**Background**

A small firm builds ground robots to order for research groups, inspection companies and rescue teams. Each customer brings a payload of their own: a sensor mast, an arm or a cargo box. The firm needs a low, radio-operated tracked robot platform to carry them over mud, sand, wet grass and rubble. It will build 20 a year. This is a premium product: reliability comes before cost, but tooling must pay for itself at that number.

The firm has a general metalworking and assembly shop, and regular suppliers for castings, mouldings, forming, machining, printing, surface treatment, electronics and catalogue drive parts.

**Goals**

- Carry 50 kg on the deck, fixed from above with M8 screws and without drilling the deck.
- Reach at least 5 km/h on the level, from 2 kW of drive power at 48 V.
- Climb and hold a 25° slope with the payload aboard.
- Turn on the spot with the payload on dry, firm ground (friction 0.7).
- Run for 90 minutes of mixed driving on one charge.
- Supply the payload with 24 V, at least 40 W, and CAN.
- Let the user tighten or change a track outdoors with hand tools.
- Let a dead robot be towed.

**Constraints**

- At any adjustment: at most 800 mm wide, for doorways, and 1,400 mm long, for a van.
- Deck at most 550 mm above the floor; at least 80 mm clear under the body.
- At most 110 kg without payload, so that four people can lift it.
- IP67.
- A stop on the robot must cut the drive and hold the robot without relying on software. Its mounting must take a 250 N blow.
- Someone reaching for the payload must not lean on a moving track. Whatever prevents this takes 100 N at its edge without a lasting bend.

**Design reasoning**

**1. What the ground asks of each drive**

The first mass budget is 80 kg, but the parts add up to about 94 kg. Neither figure is weighed, so I calculate with 94 + 50 = 144 kg, or 1,413 N.

- Slope of 25°: 1,413 × sin 25° × 0.167 m / 2 = 50 N·m a side.
- Spot turn: the weight rests under four wheels, 819 mm apart lengthwise and 554 mm across. The forward share of the friction is 819 / √(819² + 554²) = 0.83. At friction 0.7 that asks 0.83 × 0.7 × 706 N × 0.167 m = 68 N·m a side.
- Track pull: at friction 1.0, grip limits a track to 706 N. Both runs pull on the idler, 1,412 N together. I design for 1,600 N. A jammed track at peak torque would pull 2 × 150 / 0.167 = 1,796 N, so the stresses must leave room for that.

A gearless 1 kW motor would have to give the whole torque itself. Instead, a 2.4 N·m motor drives a 40:1 planetary gearbox: 2.4 × 40 × 0.94 = 90 N·m rated. The controller allows 150 N·m for short peaks, and the gearbox is rated 110 and 176 N·m. At 4,000 rpm the wheel turns at 100 rpm, which is 6.3 km/h on the 167 mm pitch radius.

**2. A hull between the tracks, with the drives across it**

Lengthwise motors with angle gearboxes would allow a narrower hull, but add a gear stage on each side. In-line drives reach to 7 mm from the centre plane, so they fit a 350 mm hull with 14 mm between them. The whole robot is then 726 mm wide over the clamp screws, and the brief asks for nothing narrower.

The 15 kg battery lies low and aft, to balance the motors in front.

**3. A drive that comes out from outside**

Each drive is one cartridge of housing, shaft, gearbox, motor, brake and encoder. The motor is 115 mm across and passes through a 120 mm bore in the wall. Five M6 screws on sealing washers hold the cartridge behind the wheel.

A double-row 3207 bearing carries the wheel, 50 mm inboard of the track's centre. A 55 mm double-lip seal runs on a hardened shaft land behind an acetal dirt ring. Eight M6 screws and two dowels pass the torque to the sprocket.

**4. Wheels without road wheels**

Road wheels would spread the weight, but every one adds sealed bearings in the mud. At walking pace I leave them out. The price is that the load concentrates under the end wheels and the belt can give way between them.

A 25-tooth, 18 mm aluminium sprocket drives through the track's windows. Two 322 mm rim rings on seven posts carry the belt's edges. All four wheels share rings and posts, so 160 rings and 560 posts a year run as batches.

**5. Holding and tightening the idler**

A fixed idler axle cantilevered from the hull would carry 1,600 N at 102 mm. In a 20 mm axle that is 163,200 / 785 = 208 MPa, close to yield for 303 stainless. A fork holds both ends and brings it down to 48 MPa.

The fork slides on a T-rail of a beam outside the track. An arm through the track loop carries the beam. With the idler fully aft and half the laden weight on it, the beam sees 706 N × 309 mm at the arm's edge: 218,200 / 5,227 = 42 MPa in its 56 × 10 mm plate. The wheel stands 79 mm inboard of this plate, so the same load also twists it, at about 34 MPa.

An M12 jack screw on the track's centre line pushes the fork aft, so track pull does not twist it. Its 35 mm travel takes 20 turns. Eight M6 screws then clamp the fork.

For a track change the fork goes 47 mm forward and frees 94 mm of belt. Lifting the 24 mm lugs over half a wheel needs π × 24 = 75 mm.

**6. A box that keeps water out**

A casting needs patterns that 20 a year will not repay. Thin folded sheet has no depth for blind threads and seal grooves. I weld the hull's walls from 12 mm plate, pocketed to 2.5 mm where it can be thin. The drive seats and the rim are machined after welding, so distortion does not reach their seals.

The lid's 4 mm cord lies in a one-piece rim frame, is squeezed by 1 mm and crosses no weld. Covers, arms, panes and fittings have their own cords or O-rings.

A towing eye of 12 mm plate is welded to the bow, on the full-thickness rib between its pockets, so no screw pierces the wall. With both tracks locked, a rope pulls up to 1,413 N at friction 1.0. Sideways, that gives 1,413 × 24 / 960 mm³ = 35 MPa at the eye's foot.

**7. Deck and guards**

Ten mounts on a 168 × 172 mm grid offer closed M8 threads, so payload screws never pierce the hull. The lid is 10 mm thick, pocketed between ribs.

A 3 mm guard hangs over each track. Cut-outs up to 184 mm long would save weight, but a hand put down on one would go through to the track. The guard is therefore closed, and covers the track's full width and both rounded ends. It is 1,240 mm long and weighs 2.0 kg.

Its rear outer corner lies 161 mm outside the lid. If the last screw alone holds 100 N there, through 27.5 mm of sheet, this sees 100 × 161 / 41.25 mm³ = 390 MPa. The overhang behind the screw bends the whole width the other way, at only 100 × 181 / 288 mm³ = 63 MPa. That calls for 7075-T6; 5052 would stay bent.

**8. Power, stopping and cables**

- The 48 V, 30 Ah battery feeds an 80 A fuse, an isolator, a contactor and two controllers.
- Both stop contacts go to a safety relay. It drops the contactor, the controllers' safe-torque-off inputs and the spring-applied brakes, without software.
- Each brake holds 3 × 40 / 0.94 = 128 N·m against the 50 needed on the slope.
- A chopper and a 3.3 Ω resistor take 59² / 3.3 = 1,055 W when the battery cannot accept braking power. The resistor stands 1 kW for a minute.
- All cables stay inside; those from the stern, the bow and most of the deck fittings are clipped along the walls. Loops behind the battery let the lid lift 300 mm. There are no hoses.

**Making**

- Side, bow and stern plates, lid, covers, sprockets, rim rings, towing eye: 6061-T6 laser blanks, then milled. The rim frame is laser-cut, then faced and grooved on the welded hull.
- Belly, trays, straps, switch panel: laser-cut 5052 sheet, bent where needed. Guards: the same way in 7075-T6, with a 20 mm bend radius.
- Bearers and strut: sawn aluminium bar and tube.
- Arms, beams, forks: milled from 6061-T6 bar.
- Housings, gearbox cups, hubs, caps, posts, mounts, bezels: turned 6061-T6.
- Drive shafts: 420 stainless, turned, hardened and ground. Idler axles, spacers and bushes: turned 303.
- Dirt rings: turned acetal. Panes: routed polycarbonate. Clamp strips: laser-cut 304.
- Control board: FR4.
- Bought: tracks, gearboxes, motors, brakes, encoders, controllers, bearings, seals, battery, other electric units and screws.

**Assembly and service**

1. Weld the hull in its rebates and the towing eye to its bow; machine the seats, tap and coat.
2. Fit the arms and beams while the hull is nearly empty.
3. Build the cartridges on the bench and push them in from outside.
4. Close the ports and covers; fit lamps and camera.
5. Fit the brake resistor, equipment tray and battery; connect the leads.
6. Fit the lid with its mounts and switches.
7. Fit the wheels and forks, work the tracks on, tighten and clamp them.
8. Fit the guards.

To change a shaft seal, take off the track, wheel and dirt ring; the cartridge stays in. The battery charges through the deck. Replacing it means removing guards and lid.

**Check against the brief**

- Payload 50 kg: met at rest. Even if one mount carries all 490 N, the lid's 12 × 10 mm cross rib sees 490 × 77 × 249 / 326 = 28,800 N·mm, or 144 MPa; 6061-T6 yields at 276. Jolts are to be tested.
- 5 km/h from 2 kW at 48 V: met, 6.3 km/h.
- 25° slope: met for torque, 50 of 90 N·m, and for holding. Grip is to be tested.
- Spot turn: met for torque, 68 of 90 N·m; whether the tracks stay on under the side load is to be tested. At friction 1.0 it needs 98 N·m, for short turns only.
- 90 minutes: to be tested; 1,440 Wh allows a mean of 960 W.
- Payload supply: met, 24 V × 2 A = 48 W, with CAN.
- Track service: to be tested.
- Towing: the bow has an eye for a rope, and the brakes have latching hand releases. Reaching them means taking 24 screws out of the bow cover: partly missed. Before release, the brakes need a hand release that works from outside, but only with a tool, so that no branch can throw it. How the tool reaches both levers through a seal has to be worked out; the model doesn't have it.
- Width: met, 726 mm. Length: met, 1,240 mm over the guards, which the tracks don't pass even with the idlers fully aft.
- Deck: met, 473 mm, or 483 mm on the mounts. Clearance: met, 92 mm.
- Mass: about 94 kg by estimate; to be weighed.
- IP67, and heat in the closed hull: to be tested.
- Stop: met by its wiring; stopping distance to be tested. Across the 52 mm hatch, and less the button's hole, the 250 N blow gives 250 × 52 / 4 / 79.2 mm³ = 41 MPa in the 4 mm panel, of the 193 that 5052-H32 bears; met.
- Guard: strength met for 100 N, with 390 MPa against a yield of at least 460 in 7075-T6. Protection met for a hand or arm put down from above: the closed sheet reaches 1 mm past the track's outer edge, and as far as both its ends with the idler fully aft. Below the guards the tracks' faces stay open, or they could not climb, so a shin can still touch them. That stays open: a lower skirt along the sides, within the 800 mm, has to be worked out, and the firm must be asked about the open ends. Whether the guards catch on rubble is to be tested.
- Cost: not costed. Tooling: no made part needs a mould or pattern; whether the track comes from an existing mould must be asked of its supplier.

Two weak spots remain in the drive. At 150 N·m the gearbox key sees 15,000 N / 55 mm² = 273 MPa. The single wheel bearing also shares the overhung load with the gearbox shaft. Both need an endurance test.

design.py (build123d, millimetres) builds the pieces and their assembly, and ends with product, the parts list, where each made piece names the folder of its shop programs. Its other words: bodies: what moves as one, the first standing still; joins: how the copies of a body hold; joints: a tree, each at 0 in the pose drawn; stops: copies that meet at the end of a range; couples: gears, screws, belts and cables; followers: pushed along until they touch; rolls: how it runs on the floor; cables: drawn only; order: each copy with the way it comes from, and how far; show: about six seconds of the product at work; along: threaded on before the wire is fixed; bends: pressed aside as the other moves; carries: the load of its use; yearly: how many are made in a year; spec: the ratings, loads, sizes and flows of such a product; drives: what moves each axis; tools: tool points with their payload. Part 1 of 4:

FILE: design.py
"""Tracked robot platform. X forward, Y left, Z up; the drive axle is at x = 0."""

import functools
import math

from build123d import *


RIGHT, LEFT = SIDES = (-1, 1)
ON_BASE = (Align.CENTER, Align.CENTER, Align.MIN)

# ISO metric screws: pitch, tap drill, clearance hole, cap head diameter, key size
PITCH = {3: 0.5, 4: 0.7, 5: 0.8, 6: 1.0, 8: 1.25, 10: 1.5, 12: 1.75}
TAP_DRILL = {3: 2.5, 4: 3.3, 5: 4.2, 6: 5.0, 8: 6.8, 10: 8.5, 12: 10.2}
CLEAR = {3: 3.4, 4: 4.5, 5: 5.5, 6: 6.6, 8: 9.0}
HEAD = {3: 5.5, 4: 7.0, 5: 8.5, 6: 10.0, 8: 13.0, 12: 18.0}
KEY = {3: 2.5, 4: 3.0, 5: 4.0, 6: 5.0, 8: 6.0, 12: 10.0}
# Blind threads, by the screw that they take: thread and depth
TAPPED = {"cover": (5, 8.3), "clip": (4, 6.3), "guard": (5, 10), "lid": (4, 8), "bezel": (4, 8.6), "port": (4, 7.5), "mount": (8, 12), "hub": (5, 12),
          "panel": (5, 7.2), "cup": (6, 14.5), "arm": (8, 15), "beam": (6, 14), "clamp": (6, 12), "bridge": (6, 15.5), "axle": (8, 13), "post": (5, 12), "wheel": (6, 9.5)}
SPOTFACE = {4: 8.0, 5: 9.5, 6: 11.0, 8: 15.0}
LEAD_IN, DRILL_POINT = 0.5, 118
EDGE_BREAK = 0.3  # on cut edges that a hand meets: by chamfer mill on plate and bar, by brush on sheet
SUNK_HEAD, SUNK_KEY = {4: 8.96, 6: 13.44}, {4: 2.5, 6: 4.0}  # the heads of ISO 10642
# The socket cap screws: thread and length
CAP_SCREWS_USED = {
    "Cover screw": (5, 12), "Bezel screw": (4, 10), "Port screw": (4, 10), "Ring screw": (5, 12), "Wheel screw": (6, 25), "Housing screw": (6, 16),
    "Cup screw": (6, 20), "Motor screw": (5, 50), "Brake screw": (4, 25), "Encoder screw": (3, 12), "Arm screw": (8, 25), "Beam screw": (6, 16),
    "Clamp screw": (6, 16), "Bridge screw": (6, 25), "Axle screw": (8, 20), "Hub screw": (5, 16), "Strap screw": (6, 12), "Tray screw": (6, 12),
    "Unit screw": (4, 8), "Board screw": (3, 8), "Clip screw": (4, 8),
}

# Track
TRACK_PITCH, LINKS, TEETH = 42, 64, 25
TRACK_W, BELT_T, TRACK_Y = 124, 8, 277
TREAD_H, TREAD_BAR, TREAD_SWEEP, TREAD_APEX, TREAD_INNER, TREAD_SHOULDER = 11, 9, 28, 34, 13, 9
WINDOW_L, WINDOW_W = 21, 21
LUG_H, LUG_BASE, LUG_TIP, LUG_Y = 24, (24, 12), (13, 6), 17
SPIKE_D, SPIKE_H = 3, 13
PITCH_R = TRACK_PITCH * TEETH / (2 * math.pi)
WHEELBASE = (LINKS - TEETH) * TRACK_PITCH / 2

# Wheels
RING_R, RING_IN_R, RING_T, RING_CHAMFER = 161, 154, 8, 0.8
SPOKES, POST_R, LOBE_TIP_R, LOBE_FLANK_R, EYE_R, EYE_D = 7, 126, 7.5, 32, 144, 18
POST_D, POST_L, POST_COLLAR, RING_SINK = 13, 30, (17, 3), 5
POST_PRESS, POST_SPIGOT, POST_SOCKET = 0.03, (12, 1.5), (12.1, 1.2)  # a post is pressed through its spoke, and its ends centre the rings
SPROCKET_T, RIM_IN_R, HUB_R = 18, 147, 48
TOOTH_H, TOOTH_BASE, TOOTH_TIP, TOOTH_ROOT_R = 10, 16, 4, 4.5
SPOKE_W, SPOKE_FILLETS = (12, 24), (9, 16)
FLUTE_R, FLUTE_W, FLUTE_DEPTH = (54, 109), (6.5, 12), 6
CAP_D, CAP_T, CAP_RECESS, CAP_SINK, CAP_PCD, CAP_SCREWS, CAP_PLAY = 70, 8, 3, 5.5, 44, 8, 0.4
AXLE_Z = RING_R + BELT_T + TREAD_H
TOOTH_ANGLE, SPOKE_ANGLE = 360 / TEETH, 360 / SPOKES
TRACK_PHASE = 90 + SPOKE_ANGLE  # where a drive tooth stands, from +X toward +Z

# Hull
BOW_X, HULL_L, HULL_W, KEEL_Z, HULL_TOP = 113, 1020, 350, 92, 463
WALL, CHIN, EDGE_R = 12, 78, 10
BELLY_T, BELLY_BEND_R = 4, 10
STERN_X, MID_X = BOW_X - HULL_L, BOW_X - HULL_L / 2
OUT_Y, IN_Y = HULL_W / 2, HULL_W / 2 - WALL
PANEL_X, PANEL_Z, PANEL_DEPTH, PANEL_CORNER, PANEL_BLEND, RIB_W = (-872, 85), (124, 434), 2.5, 6, 2, 10
RIBS = [((-438, 163), (-60, 198)), ((-445, 185), (-215, 345)), ((-270, 305), (-143, 191)), ((-272, 178), (-215, 118)),
        ((-110, 340), (-15, 250)), ((-479, 236), (-398, 440)), ((-662, 237), (-620, 345)), ((-545, 183), (-880, 335))]
LIGHTEN_DEPTH, LIGHTEN_MARGIN, LIGHTEN_FOOT, LIGHTEN_CORNER = 7, 16, 24, 9  # pockets inside the walls
INNER_RIB_X, INNER_RIB_W = (-150, -295, -505, -700), 10
CLIP_X, CLIP_Z, CLIP_BORE = (-150, -505, -700), 296, 22  # cable clips
END_POCKET_DEPTH, VENT_Z, VENT_THREAD, VENT_L = 9.5, 420, (12, 1.5), 12
ISOLATOR_Z, ISOLATOR_BODY, ISOLATOR_STUDS = 384, (46, 40), (-12, 12)  # the drives' isolator in the stern
BEARER_X, BEARER, BEARER_CORNER, BEARER_Z, BEARER_HOLE_Y = (-150, -410, -600, -750), (20, 10), 2, 104, 135
STRUT, STRUT_WALL, STRUT_CORNER, STRUT_VENT = 25, 2, 3, 4
REBATE, MORTISE_PLAY = 1.5, 0.2  # all that is welded between the side plates sits in a rebate or mortise of theirs
CROSS_Y = IN_Y + REBATE
RIM_W, RIM_T = 13, 9  # the frame of one piece inside the hull's mouth

# Oblong covers
COVER_R, COVER_T, COVER_BEVEL, COVER_BEVEL_ANGLE = 51, 8, 9, 30
COVER_SPAN, COVER_ROW, COVER_SCREW_R, COVER_SINK = 226, 9, 39.5, 3
COVER_PITCH = COVER_SPAN / (COVER_ROW - 1)
HATCH_R, CORD_R, COVER_POCKET = 26, 31, 5
CORD_D, CORD_GROOVE = 2.5, (3.3, 2.0)
NECK, NIB_R, COVER_NIB_X = 2.3, 6, (-90, -30, 30, 90)  # pairs of nibs narrow an upright groove to this neck, and grip its cord
RING_STRETCH = 0.01  # an O-ring in an upright wall is stretched over its groove's inner flank
SIDE_COVER_X, SIDE_COVER_Z, BOW_COVER_Z = (MID_X + 249, MID_X - 249), 397, 310

# Ports in the bow: bezel, its screw circle and its bore; the pane, its O-ring and the hole behind it
PORT_Z, LAMP_Y, BEZEL_T, BEZEL_BEVEL, BEZEL_SINK, BEZEL_SCREWS = 405, 89, 6, 3, 3.5, 6
LAMP_PORT = dict(bezel=80, circle=67, bore=46, pane=54, oring=46, hole=42)
CAMERA_PORT = dict(bezel=66, circle=52, bore=30, pane=40, oring=32, hole=28)
PORTS = [(-LAMP_Y, LAMP_PORT), (0, CAMERA_PORT), (LAMP_Y, LAMP_PORT)]
PANE_T, PANE_PLAY, PANE_CORD, PANE_GROOVE = 3, 0.6, 2, (2.7, 1.6)
# Towing eye, welded to the rib between the bow's pockets
TOW_REACH, TOW_R, TOW_HOLE, TOW_T, TOW_Z, TOW_EDGE = 24, 20, 20, 12, 200, 1
# The bores of the O-rings under everything that goes through a wall
PANEL_RINGS = {"Switch O-ring": 24, "Fitting O-ring": 21, "Antenna O-ring": 8, "Vent O-ring": 13}

# Lid, deck mounts, switch panel
LID_T, LID_LIP, LID_POCKET, LID_RIB, LID_RIM, LID_CORNER, LID_CHAMFER = 10, 1, 7.5, 12, 21, 7, 0.5
DECK_Z = HULL_TOP + LID_T
LID_SCREW_IN, LID_SCREW_X0, LID_SCREW_PITCH, LID_SCREWS = 5, 46, 114, 9
LID_END_SCREW_Y = (-100, 0, 100)
LID_EAR_R, LID_EAR_BLEND = 9, 8
LID_CORD, LID_GROOVE, LID_SEAL_CORNER = 4, (5.2, 3), 14  # the cord lies in the rim frame's top, squeezed by 1 when the lid meets the rim
LID_SEAL = (HULL_L - 2 * WALL - RIM_W, HULL_W - 2 * WALL - RIM_W, LID_SEAL_CORNER)
MOUNT_X0, MOUNT_PITCH, MOUNTS, MOUNT_Y, MOUNT_BOSS = 4, 168, 5, 86, 29
MOUNT_D, MOUNT_T, MOUNT_AF, MOUNT_HEX = 52, 4, 27, 6
MOUNT_THREAD, MOUNT_RELIEF, MOUNT_STUD, MOUNT_ORING = (16, 1.5), (13.6, 2.5), 19, 32
MOUNT_NUT = (24, 8)  # ISO 4035 under the lid: it locks the mount against the payload's screws
SWITCH_X, SWITCH_R, SWITCH_T, STOP_Y, FITTING_PITCH, ANTENNA_Y = -820, 47, 4, -71, 45, 113
FITTING_Y = [STOP_Y + FITTING_PITCH * k for k in (1, 2, 3)]
STOP_HOLE, FITTING_HOLE, ANTENNA_HOLE, STOP_STROKE = 22.3, 19.2, 6.5, 4  # IEC 60947-5-1 D22, 19 mm and SMA bulkhead holes
SWITCH_Z = DECK_Z + SWITCH_T

# Guards; closed, and as long as the tracks with the idlers fully aft
GUARD_X, GUARD_T, GUARD_IN_Y, GUARD_BEND_Y, GUARD_SKIRT = (-1047, 193), 3, 161, 244, 98
GUARD_ANGLE, GUARD_BEND_R, GUARD_CORNER = 30, 20, 10

# Outriggers
ARM_X, ARM_L, ARM_H, ARM_REACH = -495, 100, 54, 176
FOOT_H, FOOT_T, FOOT_BEVEL, FOOT_CORNER = 108, 20, 18, 8
# The pad inside the wall, behind the arm's foot, widens down into the keel's land: width and height over the axle of its top, corner, flank angle
ARM_PAD_W, ARM_PAD_TOP, ARM_PAD_CORNER, ARM_PAD_ANGLE = 90, 38, 8, 75
ARM_SEAL = (86, 74, 10)  # the seal cord round the screws in its foot: length, height, corner
ARM_POCKETS, ARM_POCKET_L, ARM_POCKET_R = ((28, 85), (119, 156)), 80, 8.5
ARM_BOLTS, ARM_DOWELS, DOWEL = [(x, y) for x in (-32, 32) for y in (-26, 0, 26)], [(0, -26), (0, 26)], (8, 20)
ARM_NIBS = (20, 15)  # where the groove's nibs stand along and across
BEAM_X, BEAM_H, BEAM_T, BEAM_CORNER, BEAM_CHAMFER, BEAM_SINK = (-783, -443), 56, 10, 8, 1.5, 6
BEAM_ROW, BEAM_PITCH, BEAM_SCREWS = 18, 14, 6
CLAMP_X0, CLAMP_PITCH, CLAMP_SCREWS, TENSION, BEAM_RECESS = -695, 12, 4, 35, 11.6
SPARE_HOLES = 2  # for a short track the clamp screws go one or two holes aft, and the fork stands 12 or 24 further forward
STRIP_W, STRIP_T, STRIP_HOLE = 10.8, 2, 6.4  # steel under the clamp screws' heads
# A greased T-rail on the beam's inner face stiffens it, is let into the arm, and carries and guides the fork
RAIL_X, RAIL_W, RAIL_H, RAIL_NECK, RAIL_HEAD, RAIL_CORNER = (-720, -475), 24, 12, 18, 5, 6
RAIL_PLAY, RAIL_GAP = 0.2, 0.3  # in all, at its neck and under its head; and round its head
BAR_T, BAR_FRONT, BAR_TAIL, BAR_CORNER, BRIDGE_T = 20, -592, 29, 24, 30
BEAM_Y = OUT_Y + ARM_REACH
FORK_GAP = 2 * (BEAM_Y - BAR_T - TRACK_Y)
BRIDGE_X = BAR_FRONT - BRIDGE_T / 2
BRIDGE_BOLTS, BRIDGE_SEAT, BAR_SINK = (15, 38), 2, 6.5
SLACK = ARM_X - ARM_L / 2 - BAR_FRONT  # how far the fork runs forward on its rail for a change of track
# The jack screw lies in the arm's bore, is turned from the front with a key and pushes the fork aft; its tip carries the track's pull.
JACK_BORE, JACK_PLUG_L, JACK_PLUG_GRIP = 22, 4.5, 0.5
JACK_THREAD, JACK_L, JACK_NUT = 12, 130, 22  # the screw, and the length of its thread in the arm
DOWEL_SEAT, DOWEL_SOCKET, DOWEL_SLOT = 8, (8.04, 15), 1  # one dowel stands in a hole, the other in a slot that is this much longer

# Idler hub
HUB_D, HUB_NOSE_D, HUB_END, HUB_NOSE = 70, 56, 28, 9
HUB_TAIL, HUB_FLANGE, HUB_PCD, HUB_LIP = -38.5, (96, 6), 84, (41, 2)
IDLER_BEARING, IDLER_CLIP, IDLER_SPAN = (20, 47, 14), (49.5, 1.75, 1.85), 48  # 6204; DIN 472 groove, ring, groove width
AXLE_COLLAR_D, AXLE_SEAT, AXLE_BORE = 26, 10, (20.04, 10.5)
IDLER_SEAL, LIP_LEAD_IN = (AXLE_COLLAR_D, IDLER_BEARING[1], 7), 0.8  # DIN 3760, one in each end of the hub
IDLER_OUT = HUB_END - IDLER_SEAL[2] - HUB_LIP[1]
IDLER_IN = IDLER_OUT - IDLER_SPAN

# Drive: housing, wheel shaft, gearbox, motor, brake and encoder are one cartridge, which goes into the hull from outside.
# Heights are measured outward from the hull's outer face.
HOUSING_STEPS = [(160, 9), (116, 19), (110, 31), (102, 43), (94, 55), (84, 67), (76, 79)]
HOUSING_CHAMFER, HOUSING_L = 2, HOUSING_STEPS[-1][1]
DRIVE_SEAT, SPIGOT_D, SPIGOT_PLAY, HOUSING_ORING = (161, 1), 120, 0.2, 147  # the spot face and the bore in the hull
HOUSING_PCD, HOUSING_BOLTS, HOUSING_SINK, BONDED_SEAL = 133, 5, 6.5, (6.7, 10, 1)  # the screws behind the wheel, each on a sealing washer
CARTRIDGE_LEAN = 3  # degrees forward
DRIVE_BEARING, DRIVE_BEARING_Z, DRIVE_CLIP = (35, 72, 27), 38, (33, 1.5, 1.6)  # 3207; DIN 471 groove, ring, groove width
SEAL, SEAL_Z, HOUSING_LIP_D = (55, 68, 8), 69, 64  # DIN 3760
LABYRINTH, DIRT_RING_PRESS = 0.8, 0.1  # the greased gap between the housing's nose and the dirt ring
LAND_CONE, LAND_CONE_L = 1.6, 2  # the seal's land ends in a cone, this much thinner and this long: it leads the seal on and seats the dirt ring
SHAFT_TAIL, SHAFT_SHOULDER, SHAFT_PILOT, CENTRE_D = 33.4, (44, 1.5), (30, 10), 4
SHAFT_BORE, KEYWAY_RELIEF, KEYWAY_DEPTH = (20.02, 71), (26.4, 5), 2.8  # the bore and its floor take the gearbox's shaft
WHEEL_DOWEL, WHEEL_SOCKET = (6, 16), 6.1  # two dowels under the hub cap, in radial slots, back up the screws' friction
WHEEL_SEAT = TRACK_Y - SPROCKET_T / 2 - OUT_Y
HOUSING_BACK, BEARING_SHOULDER = -DRIVE_SEAT[1], DRIVE_BEARING_Z + DRIVE_BEARING[2]
# The cup holds the gearbox by its face, backs up the bearing and is the cartridge's spigot
CUP_D, CUP_BORE, CUP_HOLE, CUP_FLOOR, CUP_FLANGE_T, CUP_PCD, CUP_GAP, CUP_SINK = 90, 81, 52, 9, 7, 104, 0.1, 0.2
# A two-stage planetary gearbox of frame size 80: body, rear flange, face, pilot, output shaft and its key DIN 6885 A
RATIO, GEAR_D, GEAR_L, GEAR_FLANGE, GEAR_PCD, GEAR_PILOT, GEAR_SHAFT = 40, 80, 111, (84, 14), 70, (60, 3), (20, 40)
GEAR_FACE = DRIVE_BEARING_Z - CUP_FLOOR
DRIVE_KEY, KEY_SEAT, KEY_Z = (6, 6, 28), 3.5, GEAR_FACE + 22
MOTOR_D, MOTOR_L, MOTOR_PCD, MOTOR_SHAFT, MOTOR_PILOT = 115, 54, 100, (14, 20), (60, 3)
BRAKE_D, BRAKE_L, BRAKE_PCD, ENCODER_D, ENCODER_L, ENCODER_PCD, TAIL_D = 84, 22, 72, 48, 10, 38, 10
LEVER_RING, LEVER_W, LEVER_T, LEVER_R, LEVER_Z, LEVER_THROW = (44, 58), 10, 4, 57, 13, 30  # the brake's hand release

# Battery and equipment tray
SHEET_T, SHEET_R = 2, 2
TRAY_Z = BEARER_Z + BEARER[1]
BATTERY, BATTERY_X = (300, 236, 160), (BEARER_X[2] + BEARER_X[3]) / 2
HANDLE, HANDLE_D, HANDLE_Y = (104, 42), 10, 60  # span and height of the battery's two handles
CRADLE_W, CRADLE_LIP, STRAP_W, STRAP_FOOT, PAD_T, PAD_GAP = 294, 20, 30, 147, 12, 8
TRAY, TRAY_X, TRAY_LIP = (380, 294), (BEARER_X[0] + BEARER_X[1]) / 2, 20
CLINCH_HOLE, STANDOFF = 5.4, (4.2, 12)
# Units on the tray: body length, width and height, and the spacing of the fixing holes along and across
CONTROLLER = dict(body=(110, 76, 32), holes=(122, 60))
CONTACTOR = dict(body=(46, 46, 56), holes=(60, 0))
FUSE = dict(body=(60, 26, 20), holes=(72, 0))
CONVERTER = dict(body=(74, 56, 28), holes=(86, 0))
COMPUTER = dict(body=(96, 70, 34), holes=(108, 54))
RADIO = dict(body=(56, 38, 18), holes=(68, 0))
IMU = dict(body=(30, 30, 14), holes=(42, 0))
SAFETY = dict(body=(66, 45, 45), holes=(78, 0))
CHOPPER = dict(body=(80, 50, 28), holes=(92, 0))
EAR_T = 4
# Where each stands on the tray: x, y, turn
UNITS = {"controller": [(97, -80, 0), (97, 80, 0)], "contactor": [(-10, -108, 0)], "fuse": [(-167, -85, 90)],
         "converter": [(-66, -42, 0)], "computer": [(-60, 106, 0)], "radio": [(-162, 85, 90)], "imu": [(-162, 0, 90)],
         "safety": [(-107, -100, 0)], "chopper": [(110, 0, 0)]}
# The brake resistor lies under the tray, on two weld studs of the belly, which cools it
RESISTOR, RESISTOR_HOLES, RESISTOR_EAR, WELD_STUD, STUD_FOOT, RESISTOR_NUT = (80, 190, 11), 206, 3, (6, 12), (7.5, 0.8), (10, 5.2)
BOARD, BOARD_T, BOARD_HOLES, BOARD_AT = (130, 70), 1.6, (120, 60), (-50, 28)
# The board's plugs, by their place on it
BOARD_PLUGS = {"supply": (-46, -28), "safety": (-31, -28), "contactor": (-16, -28), "right brake": (-2, -28), "left brake": (12, -28),
               "right lamp": (26, -28), "left lamp": (40, -28), "payload": (-44, 28), "computer": (-22, 28), "imu": (0, 28),
               "left can": (18, 28), "right can": (34, 28), "bilge": (48, 28)}


def circle_of(diameter, count, start=0):
    return [(diameter / 2 * math.cos(a), diameter / 2 * math.sin(a)) for a in (math.radians(start + 360 * k / count) for k in range(count))]


def grid_of(along, across):
    return sorted({(i * along / 2, j * across / 2) for i in (-1, 1) for j in (-1, 1)})


def cover_screws(x=0, y=0):
    """Two rows, and three screws round each end."""
    rows = [(COVER_PITCH * k - COVER_SPAN / 2, s * COVER_SCREW_R) for s in (-1, 1) for k in range(COVER_ROW)]
    ends = [(s * (COVER_SPAN / 2 + COVER_SCREW_R * math.cos(a)), COVER_SCREW_R * math.sin(a)) for s in (-1, 1) for a in (-math.pi / 4, 0, math.pi / 4)]
    return [(x + u, y + v) for u, v in rows + ends]


POSTS = circle_of(2 * POST_R, SPOKES)
CAP_BOLTS = circle_of(CAP_PCD, CAP_SCREWS, 30)
WHEEL_DOWELS = circle_of(CAP_PCD, 2, 30 + 180 / CAP_SCREWS)
HUB_BOLTS = circle_of(HUB_PCD, SPOKES, SPOKE_ANGLE / 2)
HOUSING_HOLES = circle_of(HOUSING_PCD, HOUSING_BOLTS, 90)
SEAT_HOLES = circle_of(HOUSING_PCD, HOUSING_BOLTS, 90 - CARTRIDGE_LEAN)
CUP_HOLES, GEAR_HOLES = circle_of(CUP_PCD, 4), circle_of(GEAR_PCD, 4, 45)
MOTOR_HOLES, BRAKE_HOLES, ENCODER_HOLES = circle_of(MOTOR_PCD, 4, 45), circle_of(BRAKE_PCD, 3, 30), circle_of(ENCODER_PCD, 2)
SIDE_HATCHES = [(x, SIDE_COVER_Z - AXLE_Z) for x in SIDE_COVER_X]
GUARD_SCREW_X = [LID_SCREW_X0 - LID_SCREW_PITCH * k for k in range(LID_SCREWS)]
LID_SIDE_HOLES = [(x, s * (OUT_Y - LID_SCREW_IN)) for s in SIDES for x in GUARD_SCREW_X]
LID_END_HOLES = [(x, y) for x in (BOW_X - LID_SCREW_IN, STERN_X + LID_SCREW_IN) for y in LID_END_SCREW_Y]
MOUNT_X = [MOUNT_X0 - MOUNT_PITCH * k for k in range(MOUNTS)]
MOUNT_HOLES = [(x, s * MOUNT_Y) for s in SIDES for x in MOUNT_X]
SWITCH_HOLES = [(SWITCH_X + v, u) for u, v in cover_screws()]
BEAM_HOLES = [(ARM_X + BEAM_PITCH * (k - (BEAM_SCREWS - 1) / 2), s * BEAM_ROW) for s in (-1, 1) for k in range(BEAM_SCREWS)]
CLAMP_HOLES = [(CLAMP_X0 - CLAMP_PITCH * k, s * BEAM_ROW) for s in (-1, 1) for k in range(CLAMP_SCREWS)]
FORK_HOLES = [(CLAMP_X0 - CLAMP_PITCH * k, s * BEAM_ROW) for s in (-1, 1) for k in range(CLAMP_SCREWS + SPARE_HOLES)]
BRIDGE_HOLES = [(BRIDGE_X + x, y) for x, y in grid_of(*BRIDGE_BOLTS)]
UNIT_SIZES = {"controller": CONTROLLER, "contactor": CONTACTOR, "fuse": FUSE, "converter": CONVERTER, "computer": COMPUTER, "radio": RADIO, "imu": IMU,
              "safety": SAFETY, "chopper": CHOPPER}
UNIT_HOLES = [(x + u, y + v) for name, spots in UNITS.items() for x, y, turn in spots for u, v in grid_of(*UNIT_SIZES[name]["holes"][::-1 if turn else 1])]
BOARD_POSTS = [(BOARD_AT[0] + u, BOARD_AT[1] + v) for u, v in grid_of(*BOARD_HOLES)]
TRAY_HOLES = grid_of(BEARER_X[0] - BEARER_X[1], 2 * BEARER_HOLE_Y)
CRADLE_HOLES = grid_of(BEARER_X[2] - BEARER_X[3], 2 * BEARER_HOLE_Y)


def bezel_screws(port, y=0, z=0):
    return [(y + u, z + v) for u, v in circle_of(port["circle"], BEZEL_SCREWS, 30)]


def port_fixings(port, y=0, z=0):
    """The two screws that hold a lamp or the camera behind its port."""
    return [(y + u, z + v) for u, v in circle_of(port["circle"], 2)]


# ---------------------------------------------------------------- features that many pieces share

def level(z, up=1):
    """A face at height z that looks up or down, with the piece's own x."""
    return Plane((0, 0, z), x_dir=(1, 0, 0), z_dir=(0, 0, up))


def spots(points, z, up=1):
    return [Location(Plane((x, y, z), x_dir=(1, 0, 0), z_dir=(0, 0, up))) for x, y in points]


def core_depth(d, depth):
    """How deep the tap drill goes for a blind thread."""
    return depth + 1.5 * PITCH[d] + 0.1


def drill(places, d, depth):
    with Locations(*places):
        Cylinder(d / 2, depth, align=(Align.CENTER, Align.CENTER, Align.MAX), mode=Mode.SUBTRACT)


def tap(places, d, depth):
    """Blind threads, with the tap drill's run-out under them."""
    drill(places, d, depth)
    drill(places, TAP_DRILL[d], core_depth(d, depth))


def ream(places, d, depth):
    """Blind reamed holes, with the drill's run-out under them."""
    drill(places, d, depth)
    drill(places, round(d - 0.3, 1), depth + 0.5)


def counterbore(places, d, sink, depth):
    drill(places, CLEAR[d], depth)
    drill(places, SPOTFACE[d], sink)


def lead_in(places, d, size=LEAD_IN):
    with Locations(*places):
        Cone(d / 2, d / 2 + size, size, align=(Align.CENTER, Align.CENTER, Align.MAX), mode=Mode.SUBTRACT)


def sink(sketch, top, depth):
    """Pockets of the sketch's shape, from the height top down."""
    extrude(sketch.moved(Location((0, 0, top))), depth, dir=(0, 0, -1), mode=Mode.SUBTRACT)


def oblong(radius, places=((0, 0),), inner=0, turn=0):
    """The covers' outline at any radius; with inner, a band."""
    with BuildSketch() as outline:
        with Locations(*places):
            SlotCenterToCenter(COVER_SPAN, 2 * radius, rotation=turn)
            if inner:
                SlotCenterToCenter(COVER_SPAN, 2 * inner, rotation=turn, mode=Mode.SUBTRACT)
    return outline.sketch


def cord_groove(places=((0, 0),), turn=0):
    return oblong(CORD_R + CORD_GROOVE[0] / 2, places, CORD_R - CORD_GROOVE[0] / 2, turn)


def frame_groove(seal, width, at=(0, 0)):
    """For a cord that runs round a rectangle: its length, height and corner."""
    length, height, corner = seal
    with BuildSketch() as groove:
        with Locations(at):
            RectangleRounded(length + width, height + width, corner + width / 2)
            RectangleRounded(length - width, height - width, corner - width / 2, mode=Mode.SUBTRACT)
    return groove.sketch


def with_nibs(groove, along_x, along_y):
    """A cord's groove with a pair of nibs at these places of its middle line, where it runs along x and along y."""
    apart = NECK / 2 + NIB_R
    with BuildSketch() as pinched:
        add(groove)
        with Locations(*[(x, y + s * apart) for x, y in along_x for s in (-1, 1)], *[(x + s * apart, y) for x, y in along_y for s in (-1, 1)]):
            Circle(NIB_R, mode=Mode.SUBTRACT)
    return pinched.sketch


def annulus(inner_d, outer_d, at=(0, 0)):
    with BuildSketch() as band:
        with Locations(at):
            Circle(outer_d / 2)
            if inner_d:
                Circle(inner_d / 2, mode=Mode.SUBTRACT)
    return band.sketch


def milled_corners(sketch, radius):
    """The same pockets with every inside corner rounded for the cutter."""
    faces = []
    for face in sketch.faces():
        if face.area > 12 * radius ** 2:
            faces.append(Face(face.outer_wire().offset_2d(-radius).offset_2d(radius)))
    return Sketch(faces)


def turned(profile):
    """A solid of revolution about Z from (diameter, z) points."""
    with BuildPart() as piece:
        with BuildSketch(Plane.XZ):
            Polygon(*[(d / 2, z) for d, z in profile], align=None)
        revolve(axis=Axis.Z)
    return piece.part


def sleeve_profile(bore, outside, length, edge=0.3):
    return [(bore + 2 * edge, 0), (outside - 2 * edge, 0), (outside, edge), (outside, length - edge), (outside - 2 * edge, length),
            (bore + 2 * edge, length), (bore, length - edge), (bore, edge)]


def bent_section(points, thickness, radius):
    """A strip along the centre line through points, with its bends' inside radius."""
    with BuildSketch() as section:
        with BuildLine() as line:
            FilletPolyline(*points, radius=radius + thickness / 2)
        middle = Wire(line.edges())
        one, other = (middle.offset_2d(thickness / 2, side=side, closed=False) for side in (Side.LEFT, Side.RIGHT))
        ends = [Edge.make_line(end, min(other @ 0, other @ 1, key=lambda p: (p - end).length)) for end in (one @ 0, one @ 1)]
        add(Face(Wire([*one.edges(), *other.edges(), *ends])))
    return section.sketch


# ---------------------------------------------------------------- hull

def hull_outline(inset=0, foot=0):
    """The hull from the side, about the drive axle."""
    top, keel, front, rear = HULL_TOP - AXLE_Z - inset, KEEL_Z - AXLE_Z + foot, BOW_X - inset, STERN_X + inset
    chin = CHIN - foot - inset + inset * math.sqrt(2)
    with BuildSketch() as outline:
        Polygon((rear, top), (rear, keel + chin), (rear + chin, keel), (front - chin, keel), (front, keel + chin), (front, top), align=None)
        if not inset:
            fillet(outline.vertices().group_by(Axis.Y)[0], BELLY_BEND_R + BELLY_T)
    return outline.sketch


def side_panels():
    """The shallow panels between the ribs of the outer face."""
    with BuildSketch() as panels:
        add(hull_outline(BOW_X - PANEL_X[1], PANEL_Z[0] - KEEL_Z))
        with Locations((sum(PANEL_X) / 2, sum(PANEL_Z) / 2 - AXLE_Z)):
            Rectangle(PANEL_X[1] - PANEL_X[0], PANEL_Z[1] - PANEL_Z[0], mode=Mode.INTERSECT)
        add(oblong(COVER_R + 5, SIDE_HATCHES), mode=Mode.SUBTRACT)
        Circle(HOUSING_STEPS[0][0] / 2 + 6, mode=Mode.SUBTRACT)
        with Locations((ARM_X, -10)):
            RectangleRounded(ARM_L + 14, FOOT_H + 32, 10, mode=Mode.SUBTRACT)
        for (x0, z0), (x1, z1) in RIBS:
            SlotCenterPoint(((x0 + x1) / 2, (z0 + z1) / 2 - AXLE_Z), (x1, z1 - AXLE_Z), RIB_W, mode=Mode.SUBTRACT)
    return milled_corners(panels.sketch, PANEL_CORNER)


def side_lightening():
    """The pockets of the inner face, which leave pads for the drive, the outrigger and the covers"""
    with BuildSketch() as pockets:
        add(hull_outline(LIGHTEN_MARGIN, LIGHTEN_FOOT))
        add(oblong(COVER_SCREW_R + 6, SIDE_HATCHES), mode=Mode.SUBTRACT)
        Circle(DRIVE_SEAT[0] / 2 + 1.5, mode=Mode.SUBTRACT)
        with BuildSketch(mode=Mode.SUBTRACT) as pad:
            height = ARM_PAD_TOP + AXLE_Z - KEEL_Z
            with Locations((ARM_X, ARM_PAD_TOP)):
                Trapezoid(ARM_PAD_W + 2 * height / math.tan(math.radians(ARM_PAD_ANGLE)), height, ARM_PAD_ANGLE, align=(Align.CENTER, Align.MAX))
            fillet(pad.vertices().group_by(Axis.Y)[-1], ARM_PAD_CORNER)
        with Locations(*[(x, 0) for x in INNER_RIB_X]):
            Rectangle(INNER_RIB_W, HULL_L, mode=Mode.SUBTRACT)
        for x, z in SIDE_HATCHES:
            with Locations((x, z)):
                Rectangle(COVER_SPAN, 2 * COVER_SCREW_R, align=(Align.CENTER, Align.MIN), mode=Mode.SUBTRACT)
    return milled_corners(pockets.sketch, LIGHTEN_CORNER)


def side_land():
    """What stands inside the rebate for bow, stern, belly and rim frame"""
    top, keel, front, rear = HULL_TOP - RIM_T - AXLE_Z, KEEL_Z + BELLY_T - AXLE_Z, BOW_X - WALL, STERN_X + WALL
    chin = END_FOOT + END_BEVEL_IN - AXLE_Z - keel
    with BuildSketch() as land:
        Polygon((rear, top), (rear, keel + chin), (rear + chin, keel), (front - chin, keel), (front, keel + chin), (front, top), align=None)
        fillet(land.vertices().group_by(Axis.Y)[0], BELLY_BEND_R)
    return land.sketch


def side_mortises():
    """For the ends of the bearers and the strut"""
    with BuildSketch() as mortises:
        with Locations(*[(x, BEARER_Z + BEARER[1] / 2 - AXLE_Z) for x in BEARER_X]):
            RectangleRounded(BEARER[0] + MORTISE_PLAY, BEARER[1] + MORTISE_PLAY, BEARER_CORNER + MORTISE_PLAY / 2)
        with Locations((ARM_X, 0)):
            RectangleRounded(STRUT + MORTISE_PLAY, STRUT + MORTISE_PLAY, STRUT_CORNER + MORTISE_PLAY / 2)
    return mortises.sketch


def wall_groove(bore, width, at=(0, 0)):
    """For an O-ring that must stay in an upright wall."""
    inner = round(bore * (1 + RING_STRETCH), 1)
    return annulus(inner, inner + 2 * width, at)


def housing_groove():
    return wall_groove(HOUSING_ORING, CORD_GROOVE[0])


@functools.cache
def make_side_plate_right():
    """Origin on the drive axle in the inner face; z outward, y up."""
    with BuildPart() as plate:
        extrude(hull_outline(), WALL)
        rim = plate.faces().sort_by(Axis.Z)[-1].edges()
        fillet(rim.sort_by(Axis.Y)[:-1], EDGE_R)
        panels = [extrude(face.moved(Location((0, 0, WALL))), PANEL_DEPTH, dir=(0, 0, -1), mode=Mode.PRIVATE).solid() for face in side_panels().faces()]
        add([panel.fillet(PANEL_BLEND, panel.faces().sort_by(Axis.Z)[0].edges()) for panel in panels], mode=Mode.SUBTRACT)
        sink(side_lightening(), LIGHTEN_DEPTH, LIGHTEN_DEPTH)
        sink(oblong(HATCH_R, SIDE_HATCHES), WALL, WALL)
        tap(spots([p for at in SIDE_HATCHES for p in cover_screws(*at)], WALL), *TAPPED["cover"])
        sink(hull_outline() - side_land(), REBATE, REBATE)
        sink(side_mortises(), REBATE, REBATE)
        drill(spots([(0, 0)], WALL), *DRIVE_SEAT)
        drill(spots([(0, 0)], WALL), SPIGOT_D, WALL)
        lead_in(spots([(0, 0)], WALL + HOUSING_BACK), SPIGOT_D)
        sink(housing_groove(), WALL + HOUSING_BACK, CORD_GROOVE[1])
        drill(spots(SEAT_HOLES, WALL), 6, WALL)
        drill(spots([(ARM_X + x, y) for x, y in ARM_BOLTS], WALL), CLEAR[8], WALL)
        ream(spots([(ARM_X + x, y) for x, y in ARM_DOWELS], WALL), DOWEL[0], DOWEL_SEAT)
        tap(spots([(x, CLIP_Z - AXLE_Z) for x in CLIP_X], 0, -1), *TAPPED["clip"])
        tap([Plane((x, HULL_TOP - AXLE_Z, WALL - LID_SCREW_IN), z_dir=(0, 1, 0)) for x in GUARD_SCREW_X], *TAPPED["guard"])
    return plate.part


def make_side_plate_left():
    with BuildPart() as plate:
        add(mirror(make_side_plate_right(), Plane.XZ, mode=Mode.PRIVATE))
    return plate.part


# The bow and stern plates end in a V: one face goes on as the chin, the other takes the belly's edge.
END_BEVEL_IN = BELLY_T / math.sqrt(2)
END_BEVEL_OUT = WALL - END_BEVEL_IN
END_FOOT = KEEL_Z + CHIN - END_BEVEL_OUT


def end_plate():
    """x across, y the height above the floor, z outward from the inner face."""
    with BuildPart() as plate:
        with BuildSketch(Plane.YZ):
            Polygon((END_FOOT, END_BEVEL_IN), (END_FOOT + END_BEVEL_IN, 0), (HULL_TOP, 0), (HULL_TOP, WALL), (KEEL_Z + CHIN, WALL), align=None)
        extrude(amount=CROSS_Y, both=True)
        tap([Plane((y, HULL_TOP, WALL - LID_SCREW_IN), z_dir=(0, 1, 0)) for y in LID_END_SCREW_Y], *TAPPED["lid"])
    return plate.part


def end_pockets(rows):
    """Lightening pockets in two columns, between the given heights"""
    width = IN_Y - LIGHTEN_MARGIN / 2 - INNER_RIB_W * 1.5
    with BuildSketch() as pockets:
        for low, high in rows:
            with Locations(*[(s * (width / 2 + INNER_RIB_W * 1.5), (low + high) / 2) for s in (-1, 1)]):
                RectangleRounded(width, high - low, LIGHTEN_CORNER)
    return pockets.sketch


BOW_POCKETS, STERN_POCKETS = [(178, 262)], [(178, 308), (316, 445)]


def ring_groove(bore, at):
    """For an O-ring of the panes' cord."""
    return annulus(bore + PANE_CORD - PANE_GROOVE[0], bore + PANE_CORD + PANE_GROOVE[0], at)


def make_bow_plate():
    with BuildPart() as plate:
        add(end_plate())
        sink(end_pockets(BOW_POCKETS), END_POCKET_DEPTH, END_POCKET_DEPTH)
        sink(oblong(HATCH_R, [(0, BOW_COVER_Z)]), WALL, WALL)
        tap(spots(cover_screws(0, BOW_COVER_Z), WALL), *TAPPED["cover"])
        for y, port in PORTS:
            drill(spots([(y, PORT_Z)], WALL), port["hole"], WALL)
            drill(spots([(y, PORT_Z)], WALL), port["pane"] + PANE_PLAY, PANE_T)
            sink(wall_groove(port["oring"], PANE_GROOVE[0], (y, PORT_Z)), WALL - PANE_T, PANE_GROOVE[1])
            tap(spots(bezel_screws(port, y, PORT_Z), WALL), *TAPPED["bezel"])
            tap(spots(port_fixings(port, y, PORT_Z), 0, -1), *TAPPED["port"])
    return plate.part


def make_towing_eye():
    """Origin on the bow plate's outer face; x forward, y up."""
    with BuildPart() as eye:
        with BuildSketch():
            SlotCenterToCenter(2 * TOW_REACH, 2 * TOW_R)
            Rectangle(3 * TOW_R, 3 * TOW_R, align=(Align.MAX, Align.CENTER), mode=Mode.SUBTRACT)
        extrude(amount=TOW_T)
        chamfer([edge for face in eye.faces().filter_by(Axis.Z) for edge in face.outer_wire().edges()], TOW_EDGE)
        drill(spots([(TOW_REACH, 0)], TOW_T), TOW_HOLE, TOW_T)
        for z, up in ((0, -1), (TOW_T, 1)):
            lead_in(spots([(TOW_REACH, 0)], z, up), TOW_HOLE, TOW_EDGE)
    return eye.part


def stern_pockets():
    """They leave a land for the isolator and its O-ring."""
    land = ISOLATOR_BODY[0] / 2 + 4
    with BuildSketch() as pockets:
        add(end_pockets(STERN_POCKETS))
        with Locations((0, ISOLATOR_Z)):
            Circle(land, mode=Mode.SUBTRACT)
        fillet([v for v in pockets.vertices() if abs(v.X) < land - 1 and math.hypot(v.X, v.Y - ISOLATOR_Z) < land + 1], LIGHTEN_CORNER)
    return pockets.sketch


def make_stern_plate():
    with BuildPart() as plate:
        add(end_plate())
        sink(stern_pockets(), END_POCKET_DEPTH, END_POCKET_DEPTH)
        drill(spots([(0, VENT_Z)], WALL), VENT_THREAD[0], WALL)
        drill(spots([(0, ISOLATOR_Z)], WALL), STOP_HOLE, WALL)
    return plate.part


def belly_line():
    """The middle of the belly sheet, about the hull's middle and its underside."""
    end = (HULL_L / 2 - END_BEVEL_OUT - END_BEVEL_IN / 2, END_FOOT + END_BEVEL_IN / 2 - KEEL_Z)
    knee = (end[0] - end[1] + BELLY_T / 2, BELLY_T / 2)
    return [(-end[0], end[1]), (-knee[0], knee[1]), knee, end]


def make_belly():
    with BuildPart() as belly:
        extrude(Plane.XZ * bent_section(belly_line(), BELLY_T, BELLY_BEND_R), CROSS_Y, both=True)
    return belly.part


def make_bearer():
    with BuildPart() as bar:
        with BuildSketch(Plane.XZ):
            RectangleRounded(*BEARER, BEARER_CORNER, align=(Align.CENTER, Align.MIN))
        extrude(amount=CROSS_Y, both=True)
        drill(spots([(0, s * BEARER_HOLE_Y) for s in SIDES], BEARER[1]), 6, BEARER[1])
    return bar.part


def make_strut():
    with BuildPart() as tube:
        with BuildSketch(Plane.XZ):
            RectangleRounded(STRUT, STRUT, STRUT_CORNER)
            RectangleRounded(STRUT - 2 * STRUT_WALL, STRUT - 2 * STRUT_WALL, STRUT_CORNER - STRUT_WALL, mode=Mode.SUBTRACT)
        extrude(amount=CROSS_Y, both=True)
        drill(spots([(0, 0)], -STRUT / 2, -1), STRUT_VENT, STRUT_WALL + 1)  # weld vent
    return tube.part


def rim_outline():
    with BuildSketch() as outline:
        Rectangle(HULL_L - 2 * WALL, 2 * CROSS_Y)
        RectangleRounded(*[size - RIM_W for size in LID_SEAL[:2]], LID_SEAL_CORNER - RIM_W / 2, mode=Mode.SUBTRACT)
    return outline.sketch


def lid_groove():
    return frame_groove(LID_SEAL, LID_GROOVE[0])


def make_rim_frame():
    """Faced together with the walls and grooved after welding, so that the lid's cord crosses no seam."""
    with BuildPart() as frame:
        extrude(rim_outline(), RIM_T)
        sink(lid_groove(), RIM_T, LID_GROOVE[1])
    return frame.part


def cover_groove():
    return with_nibs(cord_groove(), [(x, s * CORD_R) for x in COVER_NIB_X for s in (-1, 1)], [(s * (COVER_SPAN / 2 + CORD_R), 0) for s in (-1, 1)])


def make_cover():
    with BuildPart() as cover:
        extrude(oblong(COVER_R), COVER_T)
        top = cover.faces().sort_by(Axis.Z)[-1]
        chamfer(top.edges(), COVER_BEVEL, COVER_BEVEL * math.tan(math.radians(COVER_BEVEL_ANGLE)), reference=top)
        counterbore(spots(cover_screws(), COVER_T), 5, COVER_SINK, COVER_T)
        sink(cover_groove(), CORD_GROOVE[1], CORD_GROOVE[1])
        sink(oblong(HATCH_R), COVER_POCKET, COVER_POCKET)
    return cover.part


def bezel_profile(port):
    outside, bore = port["bezel"], port["bore"]
    return [(bore, 0), (outside, 0), (outside, BEZEL_T - 1), (outside - 2, BEZEL_T), (bore + 2 * BEZEL_BEVEL, BEZEL_T), (bore, BEZEL_T - BEZEL_BEVEL)]


def bezel(port):
    with BuildPart() as ring:
        add(turned(bezel_profile(port)))
        counterbore(spots(bezel_screws(port), BEZEL_T), 4, BEZEL_SINK, BEZEL_T)
    return ring.part


def make_lamp_bezel():
    return bezel(LAMP_PORT)


def make_camera_bezel():
    return bezel(CAMERA_PORT)


def pane(port):
    with BuildPart() as disc:
        Cylinder(port["pane"] / 2, PANE_T, align=ON_BASE)
    return disc.part


def make_lamp_pane():  # smoked, like the camera's
    return pane(LAMP_PORT)


def make_camera_pane():
    return pane(CAMERA_PORT)


# ---------------------------------------------------------------- lid and guards

def lid_outline():
    with BuildSketch() as outline:
        with Locations((MID_X, 0)):
            RectangleRounded(HULL_L + 2 * LID_LIP, HULL_W + 2 * LID_LIP, EDGE_R + LID_LIP)
        with Locations(*LID_SIDE_HOLES):
            Circle(LID_EAR_R)
        fillet([v for v in outline.vertices() if abs(abs(v.Y) - OUT_Y - LID_LIP) < 0.01 and min(abs(v.X - x) for x in GUARD_SCREW_X) < LID_EAR_R], LID_EAR_BLEND)
    return outline.sketch


def lid_pockets():
    front, rear = BOW_X - LID_RIM - 3, SWITCH_X + SWITCH_R + LID_RIB
    with BuildSketch() as pockets:
        with Locations(((front + rear) / 2, 0)):
            Rectangle(front - rear, HULL_W - 2 * LID_RIM)
        with Locations(*[(x, 0) for x in MOUNT_X]):
            Rectangle(LID_RIB, HULL_W, mode=Mode.SUBTRACT)
        with Locations(*[(MID_X, s * MOUNT_Y) for s in SIDES]):
            Rectangle(HULL_L, LID_RIB, mode=Mode.SUBTRACT)
        with Locations(*MOUNT_HOLES):
            Circle(MOUNT_BOSS, mode=Mode.SUBTRACT)
    return milled_corners(pockets.sketch, LID_CORNER)


def make_lid():
    with BuildPart() as lid:
        extrude(lid_outline(), LID_T)
        chamfer(lid.faces().sort_by(Axis.Z)[-1].edges(), LID_CHAMFER)
        sink(lid_pockets(), LID_T, LID_POCKET)
        sink(oblong(HATCH_R, [(SWITCH_X, 0)], turn=90), LID_T, LID_T)
        sink(cord_groove([(SWITCH_X, 0)], 90), LID_T, CORD_GROOVE[1])
        tap(spots(SWITCH_HOLES, LID_T), *TAPPED["panel"])
        for at in MOUNT_HOLES:
            sink(ring_groove(MOUNT_ORING, at), LID_T, PANE_GROOVE[1])
        drill(spots(MOUNT_HOLES, LID_T), MOUNT_THREAD[0], LID_T)
        drill(spots(LID_SIDE_HOLES, LID_T), CLEAR[5], LID_T)
        drill(spots(LID_END_HOLES, LID_T), CLEAR[4], LID_T)
        lead_in(spots(LID_END_HOLES, LID_T), CLEAR[4], (SUNK_HEAD[4] - CLEAR[4]) / 2)
    return lid.part


def mount_profile():
    """Origin on the deck."""
    d, (relief_d, relief_l), top = MOUNT_THREAD[0], MOUNT_RELIEF, MOUNT_T + MOUNT_HEX
    return [(0, -MOUNT_STUD), (d - 2, -MOUNT_STUD), (d, 1 - MOUNT_STUD), (d, -relief_l), (relief_d, -relief_l), (relief_d, 0), (MOUNT_D, 0), (MOUNT_D, MOUNT_T - 1),
            (MOUNT_D - 2, MOUNT_T), (MOUNT_AF + 5, MOUNT_T), (MOUNT_AF + 5, top - 1), (MOUNT_AF + 3, top), (0, top)]


def hexagon(af):
    with BuildSketch() as outline:
        RegularPolygon(af / 2, 6, major_radius=False)
    return outline.sketch


def make_deck_mount():
    with BuildPart() as mount:
        add(turned(mount_profile()))
        sink(annulus(0, MOUNT_D) - hexagon(MOUNT_AF), MOUNT_T + MOUNT_HEX, MOUNT_HEX)
        tap(spots([(0, 0)], MOUNT_T + MOUNT_HEX), *TAPPED["mount"])  # takes the payload's M8 screw
    return mount.part


def switch_blank():
    with BuildSketch() as blank:
        add(oblong(SWITCH_R))
        for d, places in ((CLEAR[5], cover_screws()), (STOP_HOLE, [(STOP_Y, 0)]), (FITTING_HOLE, [(y, 0) for y in FITTING_Y]), (ANTENNA_HOLE, [(ANTENNA_Y, 0)])):
            with Locations(*places):
                Circle(d / 2, mode=Mode.SUBTRACT)
    return blank.sketch


def make_switch_panel():
    with BuildPart() as panel:
        extrude(switch_blank(), SWITCH_T)
        chamfer([edge for face in panel.faces().filter_by(Axis.Z) for edge in face.outer_wire().edges()], EDGE_BREAK)
    return panel.part


GUARD_BEND_L = math.radians(GUARD_ANGLE) * (GUARD_BEND_R + GUARD_T / 2)


def guard_blank():
    """The left guard laid flat; y as on the deck."""
    edge = GUARD_BEND_Y + GUARD_BEND_L + GUARD_SKIRT
    with BuildSketch() as blank:
        with Locations((sum(GUARD_X) / 2, (GUARD_IN_Y + edge) / 2)):
            RectangleRounded(GUARD_X[1] - GUARD_X[0], edge - GUARD_IN_Y, GUARD_CORNER)
        with Locations(*[(x, OUT_Y - LID_SCREW_IN) for x in GUARD_SCREW_X]):
            Circle(CLEAR[5] / 2, mode=Mode.SUBTRACT)
    return blank.sketch


def make_guard_left():
    blank = guard_blank()
    strip = lambda y, width: blank & Face.make_rect(2 * HULL_L, width, Plane((MID_X, y + width / 2, 0)))
    hinge = Axis((0, GUARD_BEND_Y, -GUARD_BEND_R), (-1, 0, 0))
    with BuildPart() as guard:
        extrude(strip(0, GUARD_BEND_Y), GUARD_T, dir=(0, 0, 1))
        revolve(guard.faces().filter_by(Axis.Y).group_by(Axis.Y)[-1], hinge, GUARD_ANGLE)
        skirt = strip(GUARD_BEND_Y + GUARD_BEND_L, 2 * GUARD_SKIRT).moved(Location((0, -GUARD_BEND_L, 0)))
        add(extrude(skirt, GUARD_T, dir=(0, 0, 1), mode=Mode.PRIVATE).rotate(hinge, GUARD_ANGLE))
        skins = [face for face in guard.faces() if not any(math.isclose(edge.length, GUARD_T, abs_tol=0.001) for edge in face.edges())]
        borders = [edge for face in skins for edge in face.edges() if not edge.is_closed]
        chamfer([edge for edge in borders if borders.count(edge) == 1], EDGE_BREAK)
    return guard.part


def make_guard_right():
    with BuildPart() as guard:
        add(mirror(make_guard_left(), Plane.XZ, mode=Mode.PRIVATE))
    return guard.part

# ---------------------------------------------------------------- wheels and tracks

def ring_opening():
    """The inside of a rim ring: seven lobes that blend into the rim."""
    reach, apart = RING_IN_R - LOBE_FLANK_R, LOBE_FLANK_R + LOBE_TIP_R
    x = (reach ** 2 + POST_R ** 2 - apart ** 2) / (2 * POST_R)
    centre, post = Vector(x, math.sqrt(reach ** 2 - x ** 2)), Vector(POST_R, 0)
    tip, blend = post + (centre - post) * (LOBE_TIP_R / apart), centre * (RING_IN_R / reach)
    other = lambda p: Vector(p.X, -p.Y)
    with BuildSketch() as opening:
        with BuildLine():
            for k in range(SPOKES):
                at = lambda p, more=0: p.rotate(Axis.Z, SPOKE_ANGLE * (k + more))
                RadiusArc(at(other(blend)), at(other(tip)), -LOBE_FLANK_R)
                ThreePointArc(at(other(tip)), at(Vector(POST_R - LOBE_TIP_R, 0)), at(tip))
                RadiusArc(at(tip), at(blend), -LOBE_FLANK_R)
                RadiusArc(at(blend), at(other(blend), 1), -RING_IN_R)
        make_face()
    return opening.sketch


def make_rim_ring():
    with BuildPart() as ring:
        with BuildSketch():
            Circle(RING_R)
            add(ring_opening(), mode=Mode.SUBTRACT)
            with PolarLocations(EYE_R, SPOKES):
                Circle(EYE_D / 2, mode=Mode.SUBTRACT)
        extrude(amount=RING_T)
        chamfer(ring.faces().sort_by(Axis.Z)[-1].edges(), RING_CHAMFER)
        chamfer(ring.faces().sort_by(Axis.Z)[0].edges(), EDGE_BREAK)
        counterbore(spots(POSTS, RING_T), 5, RING_SINK, RING_T)
        lead_in(spots(POSTS, RING_T), SPOTFACE[5], EDGE_BREAK)
        drill(spots(POSTS, 0, -1), *POST_SOCKET)
    return ring.part


RING_Z = SPROCKET_T / 2 + POST_L
POST_END = RING_Z + POST_SOCKET[1]


def post_profile():
    """Origin in the wheel's middle plane; from the inboard end to the outboard end."""
    (spigot, spigot_l), (collar, collar_t), face, seat, stem = POST_SPIGOT, POST_COLLAR, SPROCKET_T / 2, POST_D + POST_PRESS, POST_D - 0.2
    shoulder = POST_END - spigot_l
    return [(0, -POST_END), (spigot - 0.6, -POST_END), (spigot, 0.3 - POST_END), (spigot, -shoulder), (stem, -shoulder), (stem, -face), (seat, 1 - face), (seat, face),
            (collar, face), (collar, face + collar_t), (POST_D, face + collar_t), (POST_D, shoulder), (spigot, shoulder), (spigot, POST_END - 0.3), (spigot - 0.6, POST_END), (0, POST_END)]


def make_ring_post():
    with BuildPart() as post:
        add(turned(post_profile()))
        for up in (-1, 1):
            tap(spots([(0, 0)], up * POST_END, up), *TAPPED["post"])
    return post.part


def sprocket_outline():
    with BuildSketch() as outline:
        Circle(RING_R)
        with PolarLocations(RING_R - 1, TEETH):
            Polygon((0, -TOOTH_BASE / 2), (TOOTH_H + 1, -TOOTH_TIP / 2), (TOOTH_H + 1, TOOTH_TIP / 2), (0, TOOTH_BASE / 2), align=None)
        fillet([v for v in outline.vertices() if Vector(v).length < RING_R + 1], TOOTH_ROOT_R)
        fillet([v for v in outline.vertices() if Vector(v).length > RING_R + TOOTH_H - 1], TOOTH_TIP / 2)
    return outline.sketch


def sprocket_windows():
    with BuildSketch() as windows:
        add(annulus(2 * HUB_R, 2 * RIM_IN_R))
        with PolarLocations(0, SPOKES):
            Polygon((HUB_R - 5, -SPOKE_W[0] / 2), (RIM_IN_R, -SPOKE_W[1] / 2), (RIM_IN_R, SPOKE_W[1] / 2), (HUB_R - 5, SPOKE_W[0] / 2), align=None, mode=Mode.SUBTRACT)
        fillet([v for v in windows.vertices() if Vector(v).length > RIM_IN_R - 1], SPOKE_FILLETS[1])
        fillet([v for v in windows.vertices() if Vector(v).length < HUB_R + 1], SPOKE_FILLETS[0])
    return windows.sketch


def spoke_flutes():
    (r0, r1), (w0, w1) = FLUTE_R, FLUTE_W
    with BuildSketch() as flute:
        Polygon((r0, -w0 / 2), (r1 + w1 / 2, -w1 / 2), (r1 + w1 / 2, w1 / 2), (r0, w0 / 2), align=None)
        fillet(flute.vertices(), w0 / 2 - 0.15)
    return Sketch([flute.face().rotate(Axis.Z, SPOKE_ANGLE * k) for k in range(SPOKES)])


def sprocket(bore):
    """From z = 0 up, with the fluted face on top."""
    with BuildPart() as wheel:
        extrude(sprocket_outline(), SPROCKET_T)
        sink(sprocket_windows(), SPROCKET_T, SPROCKET_T)
        sink(spoke_flutes(), SPROCKET_T, FLUTE_DEPTH)
        drill(spots(POSTS, SPROCKET_T), POST_D, SPROCKET_T)
        drill(spots([(0, 0)], SPROCKET_T), bore, SPROCKET_T)
    return wheel.part


def dowel_slots(points, width):
    """Slots that point to the origin."""
    with BuildSketch() as slots:
        for x, y in points:
            with Locations((x, y)):
                SlotCenterToCenter(DOWEL_SLOT, width, rotation=math.degrees(math.atan2(y, x)))
    return slots.sketch


def make_drive_sprocket():
    with BuildPart() as wheel:
        add(sprocket(SHAFT_PILOT[0]))
        drill(spots([(0, 0)], SPROCKET_T), CAP_D + CAP_PLAY, CAP_RECESS)
        drill(spots(CAP_BOLTS, SPROCKET_T), CLEAR[6], SPROCKET_T)
        sink(dowel_slots(WHEEL_DOWELS, WHEEL_SOCKET), SPROCKET_T, SPROCKET_T)
    return wheel.part


def make_idler_sprocket():
    with BuildPart() as wheel:
        add(sprocket(HUB_D))
        lead_in(spots([(0, 0)], SPROCKET_T), HUB_D)
        tap(spots(HUB_BOLTS, SPROCKET_T), *TAPPED["hub"])
    return wheel.part


CAP_PROFILE = [(0, 0), (CAP_D - 1, 0), (CAP_D, 0.5), (CAP_D, CAP_T - 1.5), (CAP_D - 3, CAP_T), (0, CAP_T)]


def make_hub_cap():
    with BuildPart() as cap:
        add(turned(CAP_PROFILE))
        counterbore(spots(CAP_BOLTS, CAP_T), 6, CAP_SINK, CAP_T)
    return cap.part


def along_track(run):
    """The belt's inner face, run millimetres round from the top of the drive wheel: x along the belt, z outward."""
    half = math.pi * PITCH_R
    run %= 2 * (WHEELBASE + half)
    if run < WHEELBASE:
        x, angle = -run, 90
    elif run < WHEELBASE + half:
        x, angle = -WHEELBASE, 90 + math.degrees((run - WHEELBASE) / PITCH_R)
    elif run < 2 * WHEELBASE + half:
        x, angle = run - 2 * WHEELBASE - half, 270
    else:
        x, angle = 0, 270 + math.degrees((run - 2 * WHEELBASE - half) / PITCH_R)
    return Pos(x, 0, 0) * Rot(0, 90 - angle, 0) * Pos(0, 0, RING_R)
